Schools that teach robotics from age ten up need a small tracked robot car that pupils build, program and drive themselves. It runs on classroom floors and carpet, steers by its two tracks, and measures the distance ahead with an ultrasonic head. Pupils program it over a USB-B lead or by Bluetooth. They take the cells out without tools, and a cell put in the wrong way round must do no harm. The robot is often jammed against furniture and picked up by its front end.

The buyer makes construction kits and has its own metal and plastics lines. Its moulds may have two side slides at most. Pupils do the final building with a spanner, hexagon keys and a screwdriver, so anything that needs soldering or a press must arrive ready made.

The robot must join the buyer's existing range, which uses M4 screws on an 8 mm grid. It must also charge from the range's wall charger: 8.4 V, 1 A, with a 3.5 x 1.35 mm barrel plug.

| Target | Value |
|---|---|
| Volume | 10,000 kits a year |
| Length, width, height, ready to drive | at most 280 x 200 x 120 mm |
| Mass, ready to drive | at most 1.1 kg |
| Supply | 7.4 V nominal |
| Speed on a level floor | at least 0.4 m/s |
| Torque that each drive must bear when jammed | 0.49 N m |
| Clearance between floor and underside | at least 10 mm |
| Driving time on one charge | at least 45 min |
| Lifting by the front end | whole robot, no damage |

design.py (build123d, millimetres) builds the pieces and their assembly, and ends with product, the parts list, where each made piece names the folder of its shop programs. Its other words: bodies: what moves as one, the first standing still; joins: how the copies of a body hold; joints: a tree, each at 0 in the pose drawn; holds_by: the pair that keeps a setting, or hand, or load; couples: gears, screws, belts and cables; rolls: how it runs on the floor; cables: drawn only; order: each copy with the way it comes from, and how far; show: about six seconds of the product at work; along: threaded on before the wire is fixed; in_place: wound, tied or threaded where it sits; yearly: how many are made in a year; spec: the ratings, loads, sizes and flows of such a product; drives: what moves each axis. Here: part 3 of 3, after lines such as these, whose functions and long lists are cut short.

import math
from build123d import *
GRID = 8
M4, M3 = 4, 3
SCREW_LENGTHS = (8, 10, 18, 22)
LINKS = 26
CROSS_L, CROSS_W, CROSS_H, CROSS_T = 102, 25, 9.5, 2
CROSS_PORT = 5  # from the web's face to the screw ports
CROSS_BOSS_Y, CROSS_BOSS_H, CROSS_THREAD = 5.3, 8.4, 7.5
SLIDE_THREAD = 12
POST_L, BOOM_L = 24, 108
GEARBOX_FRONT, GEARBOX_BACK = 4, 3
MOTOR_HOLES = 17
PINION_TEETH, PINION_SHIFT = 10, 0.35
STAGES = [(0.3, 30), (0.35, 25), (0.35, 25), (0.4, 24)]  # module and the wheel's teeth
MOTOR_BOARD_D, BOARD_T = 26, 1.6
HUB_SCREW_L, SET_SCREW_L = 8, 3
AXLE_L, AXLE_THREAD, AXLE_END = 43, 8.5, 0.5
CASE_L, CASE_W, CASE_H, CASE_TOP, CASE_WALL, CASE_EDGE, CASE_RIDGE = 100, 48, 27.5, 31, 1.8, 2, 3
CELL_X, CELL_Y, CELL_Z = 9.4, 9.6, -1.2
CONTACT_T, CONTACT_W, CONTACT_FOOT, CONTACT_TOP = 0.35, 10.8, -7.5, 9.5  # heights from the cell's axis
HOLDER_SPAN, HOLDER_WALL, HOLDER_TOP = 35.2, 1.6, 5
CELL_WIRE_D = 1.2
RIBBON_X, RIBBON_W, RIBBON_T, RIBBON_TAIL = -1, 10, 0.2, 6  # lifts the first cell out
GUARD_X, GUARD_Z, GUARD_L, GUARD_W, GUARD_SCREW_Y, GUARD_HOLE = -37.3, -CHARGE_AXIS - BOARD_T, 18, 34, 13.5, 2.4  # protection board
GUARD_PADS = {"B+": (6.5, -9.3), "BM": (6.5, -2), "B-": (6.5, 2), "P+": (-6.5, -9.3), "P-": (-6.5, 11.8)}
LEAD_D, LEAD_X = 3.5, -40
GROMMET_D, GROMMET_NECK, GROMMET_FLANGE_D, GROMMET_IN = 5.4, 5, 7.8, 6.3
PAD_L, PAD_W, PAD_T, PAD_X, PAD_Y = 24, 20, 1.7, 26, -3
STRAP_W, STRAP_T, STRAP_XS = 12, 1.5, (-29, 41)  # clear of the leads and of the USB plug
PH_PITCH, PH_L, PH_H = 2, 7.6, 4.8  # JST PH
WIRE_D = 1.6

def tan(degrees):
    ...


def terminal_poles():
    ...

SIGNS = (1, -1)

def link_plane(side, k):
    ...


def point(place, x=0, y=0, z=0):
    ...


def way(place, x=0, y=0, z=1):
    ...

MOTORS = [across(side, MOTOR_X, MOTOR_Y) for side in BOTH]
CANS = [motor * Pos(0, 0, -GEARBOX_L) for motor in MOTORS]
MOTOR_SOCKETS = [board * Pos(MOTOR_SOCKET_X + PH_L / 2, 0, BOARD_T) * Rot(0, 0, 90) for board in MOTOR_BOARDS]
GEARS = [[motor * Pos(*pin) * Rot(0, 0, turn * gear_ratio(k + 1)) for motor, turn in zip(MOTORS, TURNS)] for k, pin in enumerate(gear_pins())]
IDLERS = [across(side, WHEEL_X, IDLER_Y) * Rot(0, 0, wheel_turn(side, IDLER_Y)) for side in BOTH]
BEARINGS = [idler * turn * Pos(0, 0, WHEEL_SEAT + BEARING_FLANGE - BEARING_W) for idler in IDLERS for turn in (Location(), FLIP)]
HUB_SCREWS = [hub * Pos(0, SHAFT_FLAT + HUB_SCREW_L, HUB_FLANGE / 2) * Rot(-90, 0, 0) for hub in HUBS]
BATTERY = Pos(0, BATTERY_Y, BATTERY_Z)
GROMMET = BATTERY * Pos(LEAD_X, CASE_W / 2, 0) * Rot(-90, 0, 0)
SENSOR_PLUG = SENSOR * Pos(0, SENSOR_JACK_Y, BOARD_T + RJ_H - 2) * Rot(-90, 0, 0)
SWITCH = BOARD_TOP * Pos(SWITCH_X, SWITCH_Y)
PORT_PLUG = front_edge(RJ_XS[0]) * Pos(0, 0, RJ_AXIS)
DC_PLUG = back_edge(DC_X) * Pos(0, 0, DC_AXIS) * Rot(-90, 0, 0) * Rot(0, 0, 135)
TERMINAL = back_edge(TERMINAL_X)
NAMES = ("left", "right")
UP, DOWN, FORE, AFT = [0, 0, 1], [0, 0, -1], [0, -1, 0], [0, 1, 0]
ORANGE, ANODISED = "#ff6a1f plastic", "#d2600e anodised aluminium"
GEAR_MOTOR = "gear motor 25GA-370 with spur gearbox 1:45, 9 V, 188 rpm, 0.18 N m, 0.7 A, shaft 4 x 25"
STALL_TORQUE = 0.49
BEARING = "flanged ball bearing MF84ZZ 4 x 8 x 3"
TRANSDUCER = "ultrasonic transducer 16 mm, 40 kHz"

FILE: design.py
TAPE = f"self-adhesive hook-and-loop pad {PAD_L} x {PAD_W}"
CHARGE_JACK = "DC barrel socket 3.5 x 1.35, for boards, 12 V 1 A"
SLIDE_SWITCH = "slide switch SPDT, right angle, 12 V 0.1 A"


def copies(name, *numbers):
    return [f"{name}-{n}" for n in numbers]


def put(names, source=None, travel=20):
    return {"put": names, "from": source, "travel": travel} if source else {"put": names}


def made(folder, material, finish, **more):
    return {"folder": folder, "material": material, "finish": finish, **more}


def bought(name, material, finish, grams, **more):
    return {"bought": name, "material": material, "finish": finish, "grams": grams, **more}


def thread(d, start, end, male=False):
    return {"male": male, "d": d, "pitch": {M3: 0.5, M4: 0.7}[d], "from": list(start), "to": list(end)}


def side_bodies(side):
    name, n = NAMES[side], side + 1
    return {f"{name} drive wheel": [f"Output shaft-{n}", f"Hub spacer-{n}", f"Hub-{n}", f"Hub screw-{n}", *copies("Wheel half", 2 * n - 1, 2 * n), *copies("Screw M4x22", 2 * n - 1, 2 * n)],
            f"{name} idler wheel": [*copies("Wheel half", 2 * n + 3, 2 * n + 4), *copies("Bearing outer ring", 2 * n - 1, 2 * n)],
            f"{name} third gear": [f"Third gear-{n}"], f"{name} second gear": [f"Second gear-{n}"], f"{name} first gear": [f"First gear-{n}"], f"{name} rotor": [f"Rotor-{n}"]}


def side_joints(side):
    name = NAMES[side]
    places = [("drive", "drive wheel", MOTORS), ("idler", "idler wheel", IDLERS), ("third gear", "third gear", GEARS[2]), ("second gear", "second gear", GEARS[1]),
              ("first gear", "first gear", GEARS[0]), ("rotor", "rotor", CANS)]
    return [{"name": f"{name} {joint}", "type": "hinge", "on": "frame", "moves": f"{name} {body}", "at": point(place[side], z=-10 * (place is not IDLERS and place is not MOTORS)), "axis": [1, 0, 0]}
            for joint, body, place in places]


def side_couples(side):
    name, n = NAMES[side], side + 1
    train = [("rotor", "Rotor"), ("first gear", "First gear"), ("second gear", "Second gear"), ("third gear", "Third gear"), ("drive", "Output shaft")]
    return [{"follows": f"{name} {fast}", "drive": f"{name} {slow}", "ratio": -teeth / PINION_TEETH, "between": [f"{pinion}-{n}", f"{wheel}-{n}"]}
            for (fast, pinion), (slow, wheel), (_, teeth) in zip(train, train[1:], STAGES)][::-1]


def side_joins(side):
    n = side + 1
    return [[f"Motor board-{n}", f"Motor can-{n}", "solder"], [f"Motor socket-{n}", f"Motor board-{n}", "solder"], [f"Motor plug-{n}", f"Motor socket-{n}", "press"],
            *[[f"Wheel half-{k}", f"Wheel half-{k + 1}", "press"] for k in (2 * n - 1, 2 * n + 3)],
            *[[f"Bearing outer ring-{k}", f"Wheel half-{k + 4}", "press"] for k in (2 * n - 1, 2 * n)]]


def side_steps(side):
    name, n = NAMES[side], side + 1
    out, inward = [SIGNS[side], 0, 0], [-SIGNS[side], 0, 0]
    unit = [f"{part}-{n}" for part in ("Gearbox case", "First gear", "Second gear", "Third gear", "Output shaft", "Motor can", "Rotor")] + copies("Motor magnet", 2 * n - 1, 2 * n)
    halves = [{"group": f"{name} idler half {k}", "steps": [put([f"Wheel half-{k + 4}"]), put([f"Bearing outer ring-{k}", f"Bearing inner ring-{k}"], way(BEARINGS[k - 1]), 6)]} for k in (2 * n - 1, 2 * n)]
    return [
        {"group": f"{name} motor", "steps": [put(unit), put([f"Motor board-{n}"], inward, 12), put([f"Motor socket-{n}"], inward, 10), put([f"Motor bracket-{n}"], out),
                                             put(copies("Motor screw", 2 * n - 1, 2 * n), out, 10)]},
        put([f"@{name} motor"], inward, 30), put(copies("Screw M4x8", 2 * n - 1, 2 * n), out, 12),
        put([f"Hub spacer-{n}"], out, 22), put([f"Hub-{n}"], out, 15), put([f"Hub screw-{n}"], way(HUB_SCREWS[side]), 12),
        put([f"Wheel half-{2 * n}"], out, 12), put([f"Wheel half-{2 * n - 1}"], out, 8), put(copies("Screw M4x22", 2 * n - 1, 2 * n), out, 26),
        *halves,
        {"group": f"{name} idler", "steps": [put([f"@{name} idler half {2 * n}"]), put([f"@{name} idler half {2 * n - 1}"], out, 8)]},
        put([f"Axle-{n}"], out, 15), put([f"Lock nut-{n}"], inward, 10), put([f"Spacer-{n}"], out, 38), put([f"@{name} idler"], out, 28),
        put([f"Collar-{n}"], out, 10), put([f"Set screw-{n}"], UP, 5)]


def track_steps(side):
    first, out = side * LINKS + 1, [SIGNS[side], 0, 0]
    steps = []
    for k in range(LINKS):
        steps.append(put([f"Track link-{first + k}"], way(link_plane(side, k)), 12))
        if k:
            steps.append(put([f"Track pin-{first + k - 1}"], out, 30))
    return [*steps, put([f"Track pin-{first + LINKS - 1}"], out, 30)]


def headings(points):
    """The cable's direction at each point: that of a circle through it and its neighbours."""
    spots = [Vector(*p) for p in points]
    steps = [b - a for a, b in zip(spots, spots[1:])]
    return [steps[0].normalized(), *[(a.normalized() * b.length + b.normalized() * a.length).normalized() for a, b in zip(steps, steps[1:])], steps[-1].normalized()]


def cable(d, finish, points):
    return {"d": d, "finish": finish, "through": [["frame", [round(v, 2) for v in p], [round(v, 3) for v in heading]] for p, heading in zip(points, headings(points))]}


def motor_pair(side, twist, middle):
    """The white and the black wire side by side, from the motor's plug along the middle line to two poles of the terminal."""
    plug, wires = MOTOR_SOCKETS[side], []
    for half, finish, pole in zip((-1, 1), ("white plastic", "black plastic"), terminal_poles()[2 * side:2 * side + 2]):
        beside, run = Vector(way(plug, 1, 0, 0)), []
        for k, (p, heading) in enumerate(zip(middle, headings(middle))):
            beside = (beside - heading * beside.dot(heading)).normalized().rotate(Axis((0, 0, 0), heading), twist * (k < 2))
            run.append(tuple(Vector(*p) + beside * half * WIRE_D / 2))
        start = [point(plug, half * PH_PITCH / 2, y, PH_H / 2) for y in (-1.8, -2.2)]
        end = [point(TERMINAL, pole - 1, -18, -3), point(TERMINAL, pole, -10.5, 4), point(TERMINAL, pole, -4.6, 4)]
        wires.append(cable(WIRE_D, finish, start + run + end))
    return wires


def in_battery(*points):
    return [point(BATTERY, *p) for p in points]


BACK_LEFT, BACK_RIGHT, TAG_Z = CELL_X - HOLDER_SPAN, CELL_X + HOLDER_SPAN, CELL_Z + CONTACT_TOP - 1.3
GUARD_TOP, WIRE_Z = GUARD_Z + BOARD_T, CASE_WALL - CASE_H / 2 + CELL_WIRE_D / 2


def guard_pad(name, rise=0.0):
    x, y = GUARD_PADS[name]
    return GUARD_X + x, y, GUARD_TOP + rise


def lead_core(step):
    """Where a core of the round lead leaves the grommet."""
    return [(LEAD_X + step, CASE_W / 2 - GROMMET_IN - run, 0) for run in (0, 1)]


# Supply rails
#   Pack: two 18650 cells in series, 7.4 V (6 to 8.4), 1.6 A in use and 3 A with both motors stalled, through the protection board (5 A fuse, cut-off at 10 A, thermistor) and the round lead to the supply socket.
#   Charging: the kit's wall charger, 8.4 V 1 A, at the socket in the pack's closed end, through the same fuse and cut-off; it also wakes the cut-off after a change of cells.
#   VM: the pack behind the controller's main transistor, which the slide switch works, and a second that blocks a reversed supply; switched off, both drives are dead.
#   5 V: linear regulator on VM, 0.2 A, for the processor, USB bridge, radio, board sensors and the four 4P4C ports. USB feeds it too; a diode keeps that from VM.
# Loads
#   Left motor (front), 0.7 A rated, 1.4 A stalled on a full pack: bridge Q4 to Q7 with driver U3, terminal poles 1 and 2, white and black pair, 2 A plug. The program brakes a motor before it reverses it.
#   Right motor (rear), the same: bridge Q8 to Q11 with driver U7, terminal poles 3 and 4, white and black pair. There are no holding brakes or encoders.
#   Each bridge has a stall cut-off that the program cannot override; it holds until the slide switch has been turned off and on.
CABLES = [
    *motor_pair(0, 45, [(-3, -70, 17), (5, -78, 22), (13, -81.5, 37), (23, -78, 53), (24, -67, 61), (20, -48, 62), (17, -24, 60), (6, -14, 60), (-12, -11.5, 60.5), (-24, -10, 58.5), (-28, -8, 49),
                    (-28, -7, 35), (-27, 3, 28), (-22, 26, 29), (-12, 40, 44), (-9, 55, 58), (-14, 73, 63)]),
    *motor_pair(1, 0, [(6, 60, 16), (-6, 44, 18), (-15, 20, 22), (-20, -1, 26), (-22, -8, 37), (-22, -7, 49), (-21, -3, 56.5), (-15, 8, 60), (-14, 30, 61), (-15.5, 56, 59), (-22, 76, 61)]),
    cable(LEAD_D, "black rubber", [point(GROMMET, z=-GROMMET_IN), point(GROMMET, z=4), (-41, -41.5, 86), (-46, -40, 76), (-53, -47, 69), (-58, -58, 64), (-55, -68, 59), (-44, -72, 58),
                                   (-28, -68, 64), (-19, -54, 65), (-19, -36, 64.5), (-20, -15, 64.5), (-20, 20, 64), (-21, 46, 60), (-22, 61, 57.5), (-25, 70, 62),
                                   point(DC_PLUG, 16, 0, -11.5), point(DC_PLUG, 15, 0, -11.5)]),
    cable(2.4, "black rubber", [point(SENSOR_PLUG, y=-4), point(SENSOR_PLUG, y=-4.5), (-7, -109.5, 79.5), (-17.5, -108.5, 74.5), (-20, -100, 69.5), (-19, -66, 70), (-23, -46, 71.5), (-25, -29, 79),
                                point(PORT_PLUG, y=-5), point(PORT_PLUG, y=-4)]),
    *[cable(CELL_WIRE_D, finish, in_battery((BACK_LEFT, y, TAG_Z), (BACK_LEFT - 2.2, y, TAG_Z), (BACK_LEFT - 5, (y + 2 * GUARD_PADS[name][1]) / 3, 2), guard_pad(name, 1), guard_pad(name)))
      for name, y, finish in (("B+", -CELL_Y, "red plastic"), ("B-", CELL_Y, "black plastic"))],
    cable(CELL_WIRE_D, "blue plastic", in_battery((BACK_RIGHT + 0.6, -CELL_Y + 4, TAG_Z), (BACK_RIGHT + 0.6, CELL_Y - 4, TAG_Z))),
    # The middle wire lies on the floor in the cradles' slots, below the cells' reach
    cable(CELL_WIRE_D, "blue plastic", in_battery((BACK_RIGHT - 0.4, 5 - CELL_Y, TAG_Z), (BACK_RIGHT - 1, -1.4, TAG_Z - 1), (BACK_RIGHT - 1, 0, 2), (BACK_RIGHT - 1, 0, WIRE_Z + 4),
                                                  *[(x, 0, WIRE_Z) for x in (BACK_RIGHT - 5, BACK_RIGHT - 8, CELL_X, BACK_LEFT + 8, BACK_LEFT + 5)],
                                                  (BACK_LEFT + 1, 0, WIRE_Z + 4), (BACK_LEFT + 1, 0, -1), (BACK_LEFT - 2.5, -0.6, 2), guard_pad("BM", 2), guard_pad("BM"))),
    cable(CELL_WIRE_D, "red plastic", in_battery(*lead_core(0.7), (LEAD_X, 9, 2), (LEAD_X - 1.5, 0, 4.5), (LEAD_X - 3.4, -7.5, 2), guard_pad("P+", 0.8), guard_pad("P+"))),
    cable(CELL_WIRE_D, "black plastic", in_battery(*lead_core(-0.7), (LEAD_X - 2.6, 13.6, -0.3), guard_pad("P-", 0.8), guard_pad("P-"))),
]

product = {
    "name": "Tracked robot kit with ultrasonic head",
    "yearly": 10000,
    "pieces": {
        "Cross beam": made("cross_beam", "aluminium 6063-T6", ANODISED, threads=[thread(M4, (s * CROSS_L / 2, y, -CROSS_PORT), (s * (CROSS_L / 2 - CROSS_THREAD), y, -CROSS_PORT)) for s in SIGNS for y in (-GRID, GRID)]),
        "Side beam": made("side_beam", "aluminium 6061-T6", ANODISED),
        "Post": made("post", "aluminium 6063-T6", ANODISED, threads=[thread(M4, (x, 0, z), (x, 0, abs(z - SLIDE_THREAD))) for x in (-GRID, GRID) for z in (0, POST_L)]),
        "Boom": made("boom", "aluminium 6063-T6", ANODISED, threads=[thread(M4, (x, 0, BOOM_L), (x, 0, BOOM_L - SLIDE_THREAD)) for x in (-GRID, GRID)]),
        "Motor bracket": made("motor_bracket", "aluminium 5052-H32", ANODISED),
        "Hub": made("hub", "aluminium 6061-T6", "aluminium"),
        "Wheel half": made("wheel_half", "acetal (POM)", "#f8501a plastic"),
        "Axle": made("axle", "stainless steel 304", "stainless steel", threads=[thread(M4, (0, 0, 0), (0, 0, AXLE_THREAD), male=True)]),
        "Collar": made("collar", "stainless steel 303", "stainless steel"),
        "Spacer": made("spacer", "PA6", "#e6ddd6 plastic"),
        "Hub spacer": made("hub_spacer", "PA6", "#e6ddd6 plastic"),
        "Track link": made("track_link", "TPU", "#1d1d1f plastic"),
        "Track pin": made("track_pin", "cold-heading steel C10C", "nickel"),
        "Battery plate": made("battery_plate", "acrylic", "clear"),
        "Battery base": made("battery_base", "ABS V0", ORANGE),
        "Battery top": made("battery_top", "ABS V0", ORANGE),
        "Battery lid": made("battery_lid", "ABS V0", ORANGE),
        "Cell contact": made("cell_contact", "stainless spring steel 301", "nickel", flexible=True),
        "Controller tray": made("controller_tray", "ABS", "black plastic"),
        "Controller cover": made("controller_cover", "PC", "clear"),
        "Controller board": made("controller_board", "FR4", "black plastic"),
        "Sensor board": made("sensor_board", "FR4", "black plastic"),
        "Protection board": made("protection_board", "FR4", "green plastic"),
        "Motor board": made("motor_board", "FR4", "black plastic"),
        "Gearbox case": bought(GEAR_MOTOR, "zinc", "zinc steel", 33, threads=[thread(M3, (x, 0, 0), (x, 0, -GEARBOX_FRONT)) for x in (-MOTOR_HOLES / 2, MOTOR_HOLES / 2)]),
        "First gear": bought(GEAR_MOTOR, "steel", "steel", 0.8),
        "Second gear": bought(GEAR_MOTOR, "steel", "steel", 1),
        "Third gear": bought(GEAR_MOTOR, "steel", "steel", 1.4),
        "Output shaft": bought(GEAR_MOTOR, "steel", "steel", 3.7),
        "Motor can": bought(GEAR_MOTOR, "steel", "zinc steel", 24),
        "Motor magnet": bought(GEAR_MOTOR, "ferrite", "dark grey paint", 6),
        "Rotor": bought(GEAR_MOTOR, "steel", "steel", 23),  # wound with copper
        "Motor socket": bought("JST PH socket, 2 pins, side entry, 2 A", "PA6", "#e3d9bd plastic", 0.3),
        "Motor plug": bought("JST PH plug, 2 pins, keyed, 2 A", "PA6", "white plastic", 0.2),
        "Bearing inner ring": bought(BEARING, "steel", "steel", 0.2),
        "Bearing outer ring": bought(BEARING, "steel", "steel", 0.5),
        "Hook tape": bought(TAPE, "felt", "black felt", 0.4),
        "Loop tape": bought(TAPE, "felt", "black felt", 0.4),
        "Battery strap": bought(f"hook-and-loop strap {STRAP_W} x 200 with self-adhesive patch", "fabric", "black fabric", 1.8),
        "Cell": {"bought": "CELL 18650"},
        "Pull ribbon": bought(f"woven polyester ribbon {RIBBON_W} mm", "fabric", "black fabric", 0.1),
        "Charge socket body": bought(CHARGE_JACK, "pbt", "black plastic", 0.41),
        "Charge socket metal": bought(CHARGE_JACK, "brass, nickel-plated", "nickel", 0.16),
        "Lead grommet": bought("strain relief, sold moulded on the 3.5 mm supply lead", "rubber", "black rubber", 0.3),
        "Transducer": bought(TRANSDUCER, "aluminium", "aluminium", 2.2),
        "Transducer mesh": bought(TRANSDUCER, "steel", "blackened steel", 0.1),
        "Sensor socket": bought("modular socket 4P4C, top entry", "PBT", "black plastic", 2),
        "Modular plug": bought("modular plug 4P4C", "PC", "dark grey plastic", 0.8),
        "Modular socket": bought("modular socket 4P4C, side entry", "PBT", "black plastic", 2.6),
        "USB socket": bought("USB-B socket, side entry", "steel", "nickel", 3.5),
        "Switch body": bought(SLIDE_SWITCH, "steel", "zinc steel", 0.4),
        "Switch lever": bought(SLIDE_SWITCH, "pom", "black plastic", 0.05),
        "Supply socket": bought("DC barrel socket 5.5 x 2.1, for boards, 24 V 5 A", "PBT", "black plastic", 1.7),
        "Supply plug": bought("DC barrel plug 5.5 x 2.1, angled, 24 V 5 A", "PVC", "black plastic", 4),
        "Terminal socket": bought("pluggable terminal header, 4 poles, 3.81 mm, 8 A", "PA6", "#f5921e plastic", 1.3),
        "Terminal plug": bought("pluggable screw terminal plug, 4 poles, 3.81 mm, 8 A", "PA6", "#f5921e plastic", 3.2),
        "Motor port": bought("JST PH socket, 6 pins, side entry, 2 A", "PA6", "#f5921e plastic", 0.6),
        "Radio socket": bought("pin socket 1 x 4, 2.54 mm", "PBT", "black plastic", 0.4),
        "Radio": bought("Bluetooth 4.1 serial module, 5 V 20 mA", "FR4", "blue paint", 3),
        # The M4 screws have a socket for a key too, and they and the M3 screws a locking patch
        **{f"Screw M4x{length}": {"bought": f"ISO4017 M4x{length}", "finish": "nickel"} for length in SCREW_LENGTHS},
        "Lock nut": {"bought": "ISO10511 M4", "finish": "nickel"},

        "Motor screw": {"bought": "ISO10642 M3x6"},
        "Hub screw": {"bought": f"ISO4026 M3x{HUB_SCREW_L}"},
        "Set screw": {"bought": f"ISO4026 M3x{SET_SCREW_L}"},
        "Board screw": {"bought": "TAPPING 2.9x9.5"},
        "Small screw": {"bought": "TAPPING 2.2x6.5"},
    },
    "bodies": {"frame": ["Cross beam-1"], **side_bodies(0), **side_bodies(1), "switch lever": ["Switch lever-1"]},
    "joins": [
        *side_joins(0), *side_joins(1),
        *[[f"Track pin-{k}", f"Track link-{k}", "press"] for k in range(1, 2 * LINKS + 1)],
        *[[f"Hook tape-{k}", "Battery plate-1", "glue"] for k in (1, 2)], *[[f"Loop tape-{k}", "Battery base-1", "glue"] for k in (1, 2)],
        *[[f"Battery strap-{k}", "Battery plate-1", "glue"] for k in (1, 2)],  # keeps the straps in place while the battery is off
        ["Battery top-1", "Battery base-1", "weld"], ["Battery lid-1", "Battery top-1", "snap"],  # the weld is ultrasonic, and melts the ridge's tip into its groove
        *[[f"Cell contact-{k}", "Battery base-1", "press"] for k in (1, 2, 3, 4)], ["Pull ribbon-1", "Battery base-1", "glue"], ["Charge socket metal-1", "Protection board-1", "solder"],
        *[[part, "Sensor board-1", "solder"] for part in (*copies("Transducer", 1, 2), "Sensor socket-1")], ["Sensor socket-1", "Sensor board-1", "snap"],
        *[[part, "Controller board-1", "solder"] for part in (*copies("Modular socket", 1, 2, 3, 4), *copies("Motor port", 1, 2, 3, 4), "USB socket-1", "Switch body-1", "Supply socket-1", "Terminal socket-1", "Radio socket-1")],
        ["Controller cover-1", "Controller tray-1", "snap"], ["Modular plug-1", "Sensor socket-1", "snap"], ["Modular plug-2", "Modular socket-1", "snap"],
        # These three and the motor plugs are held by their contact springs, and pull out by hand
        ["Radio-1", "Radio socket-1", "press"], ["Supply plug-1", "Supply socket-1", "press"], ["Terminal plug-1", "Terminal socket-1", "press"],
    ],
    "joints": [*side_joints(0), *side_joints(1),
               {"name": "power", "type": "slide", "on": "frame", "moves": "switch lever", "at": point(SWITCH, z=2.35), "axis": [1, 0, 0], "range": [-2, 0], "holds_by": ["Switch lever-1", "Switch body-1"]}],
    "couples": [*side_couples(0), *side_couples(1)],  # each idler also follows its drive wheel, through the track
    # The wheels roll on their tracks, and these on the floor: a turn is 203 mm of track, a little more than the rim's girth
    "rolls": {"along": FORE, "wheels": [[f"{name} {joint}", f"Wheel half-{2 * side + first}"] for side, name in enumerate(NAMES) for joint, first in (("drive", 1), ("idler", 5))]},
    # The motors' own figures, at 9 V; on the 7.4 V pack they give 155 rpm, 0.5 m/s and 0.4 N m stalled
    "drives": [{"joint": f"{name} drive", "by": [f"Gearbox case-{side + 1}", f"Output shaft-{side + 1}"], "rated": 0.18, "peak": STALL_TORQUE, "speed": 188 * 6} for side, name in enumerate(NAMES)],
    "cables": CABLES,
    # The motors stay pushed inward along their slots until the tracks are closed, and are then drawn out and screwed tight
    "order": [
        put(["Cross beam-1"]), put(["Side beam-1"], [1, 0, 0]), put(copies("Screw M4x10", 1, 2), [1, 0, 0], 12),
        {"group": "rear beams", "steps": [put(["Cross beam-2"]), put(["Cross beam-3"], UP), put(copies("Screw M4x10", 9, 10), UP), put(copies("Lock nut", 3, 4), DOWN, 12)]},
        put(["@rear beams"], UP), put(copies("Screw M4x10", 3, 4), [1, 0, 0], 12),
        put(["Side beam-2"], [-1, 0, 0]), put(copies("Screw M4x10", 5, 6, 7, 8), [-1, 0, 0], 12),
        put(["Post-1"], UP), put(copies("Screw M4x10", 11, 12), DOWN), put(["Boom-1"], UP), put(copies("Screw M4x18", 1, 2), UP),
        *side_steps(0), *side_steps(1),
        {"group": "controller board", "steps": [
            put(["Controller board-1"]), put([*copies("Modular socket", 1, 2, 3, 4), *copies("Motor port", 1, 2, 3, 4), "USB socket-1", "Supply socket-1", "Terminal socket-1", "Radio socket-1"], UP),
            put(["Switch body-1", "Switch lever-1"], UP)]},
        {"group": "controller", "steps": [put(["Controller tray-1"]), put(["@controller board"], UP), put(copies("Board screw", 1, 2, 3, 4), UP), put(["Radio-1"], UP), put(["Controller cover-1"], UP, 35)]},
        put(["@controller"], UP), put(copies("Screw M4x8", 5, 6), [1, 0, 0], 12), put(copies("Screw M4x8", 7, 8), [-1, 0, 0], 12),
        *track_steps(0), *track_steps(1),
        {"group": "sensor", "steps": [put(["Sensor board-1"]), put(["Sensor socket-1"], AFT, 8), *[put([f"Transducer-{k}", f"Transducer mesh-{k}"], FORE, 8) for k in (1, 2)]]},
        put(["@sensor"], FORE), put(copies("Screw M4x10", 13, 14), FORE, 12),
        put(["Modular plug-1"], AFT, 12), put(["Modular plug-2"], FORE, 12),
        put(["Battery plate-1"], UP), put(copies("Screw M4x18", 3, 4), UP), put(copies("Lock nut", 5, 6), DOWN, 8),
        *[put([f"Hook tape-{k}", f"Loop tape-{k}"], UP) for k in (1, 2)],
        {"group": "protection board", "steps": [put(["Protection board-1"]), put(["Charge socket body-1", "Charge socket metal-1"], UP)]},
        {"group": "battery", "steps": [
            put(["Battery base-1"]), put(copies("Cell contact", 1, 2, 3, 4), UP), put(["@protection board"], UP), put(copies("Small screw", 1, 2), UP), put(["Lead grommet-1"], UP),
            put(["Battery top-1"], UP), put(["Cell-1"], [0, tan(15), 1], 30), put(["Cell-2"], [0, -tan(15), 1], 30),
            {"put": ["Pull ribbon-1"], "in_place": "wound"},  # glued in before the cells, and laid round the second as that goes in
            put(["Battery lid-1"], [1, 0, 0], 95)]},
        put(["@battery"], UP),
        {"put": copies("Battery strap", 1, 2), "in_place": "wound"},  # stuck under the plate, drawn round the battery and closed on themselves
        put(["Terminal plug-1"], AFT, 12), put(["Supply plug-1"], AFT, 14), put(copies("Motor plug", 1, 2), DOWN, 8),
    ],
    "show": [{"move": {"power": -2}, "seconds": 0.3}, {"move": {"power": 0}, "seconds": 0.3}, {"light": True, "seconds": 0.4}, {"move": {"roll": 300}, "seconds": 2.5}, {"move": {"roll": 100}, "seconds": 1.5}],
    "spec": {"size": [175, None, 110], "grams": 950, "volts": 7.4, "loads": [{"joint": f"{name} drive", "newton_metres": STALL_TORQUE} for name in NAMES]},
}
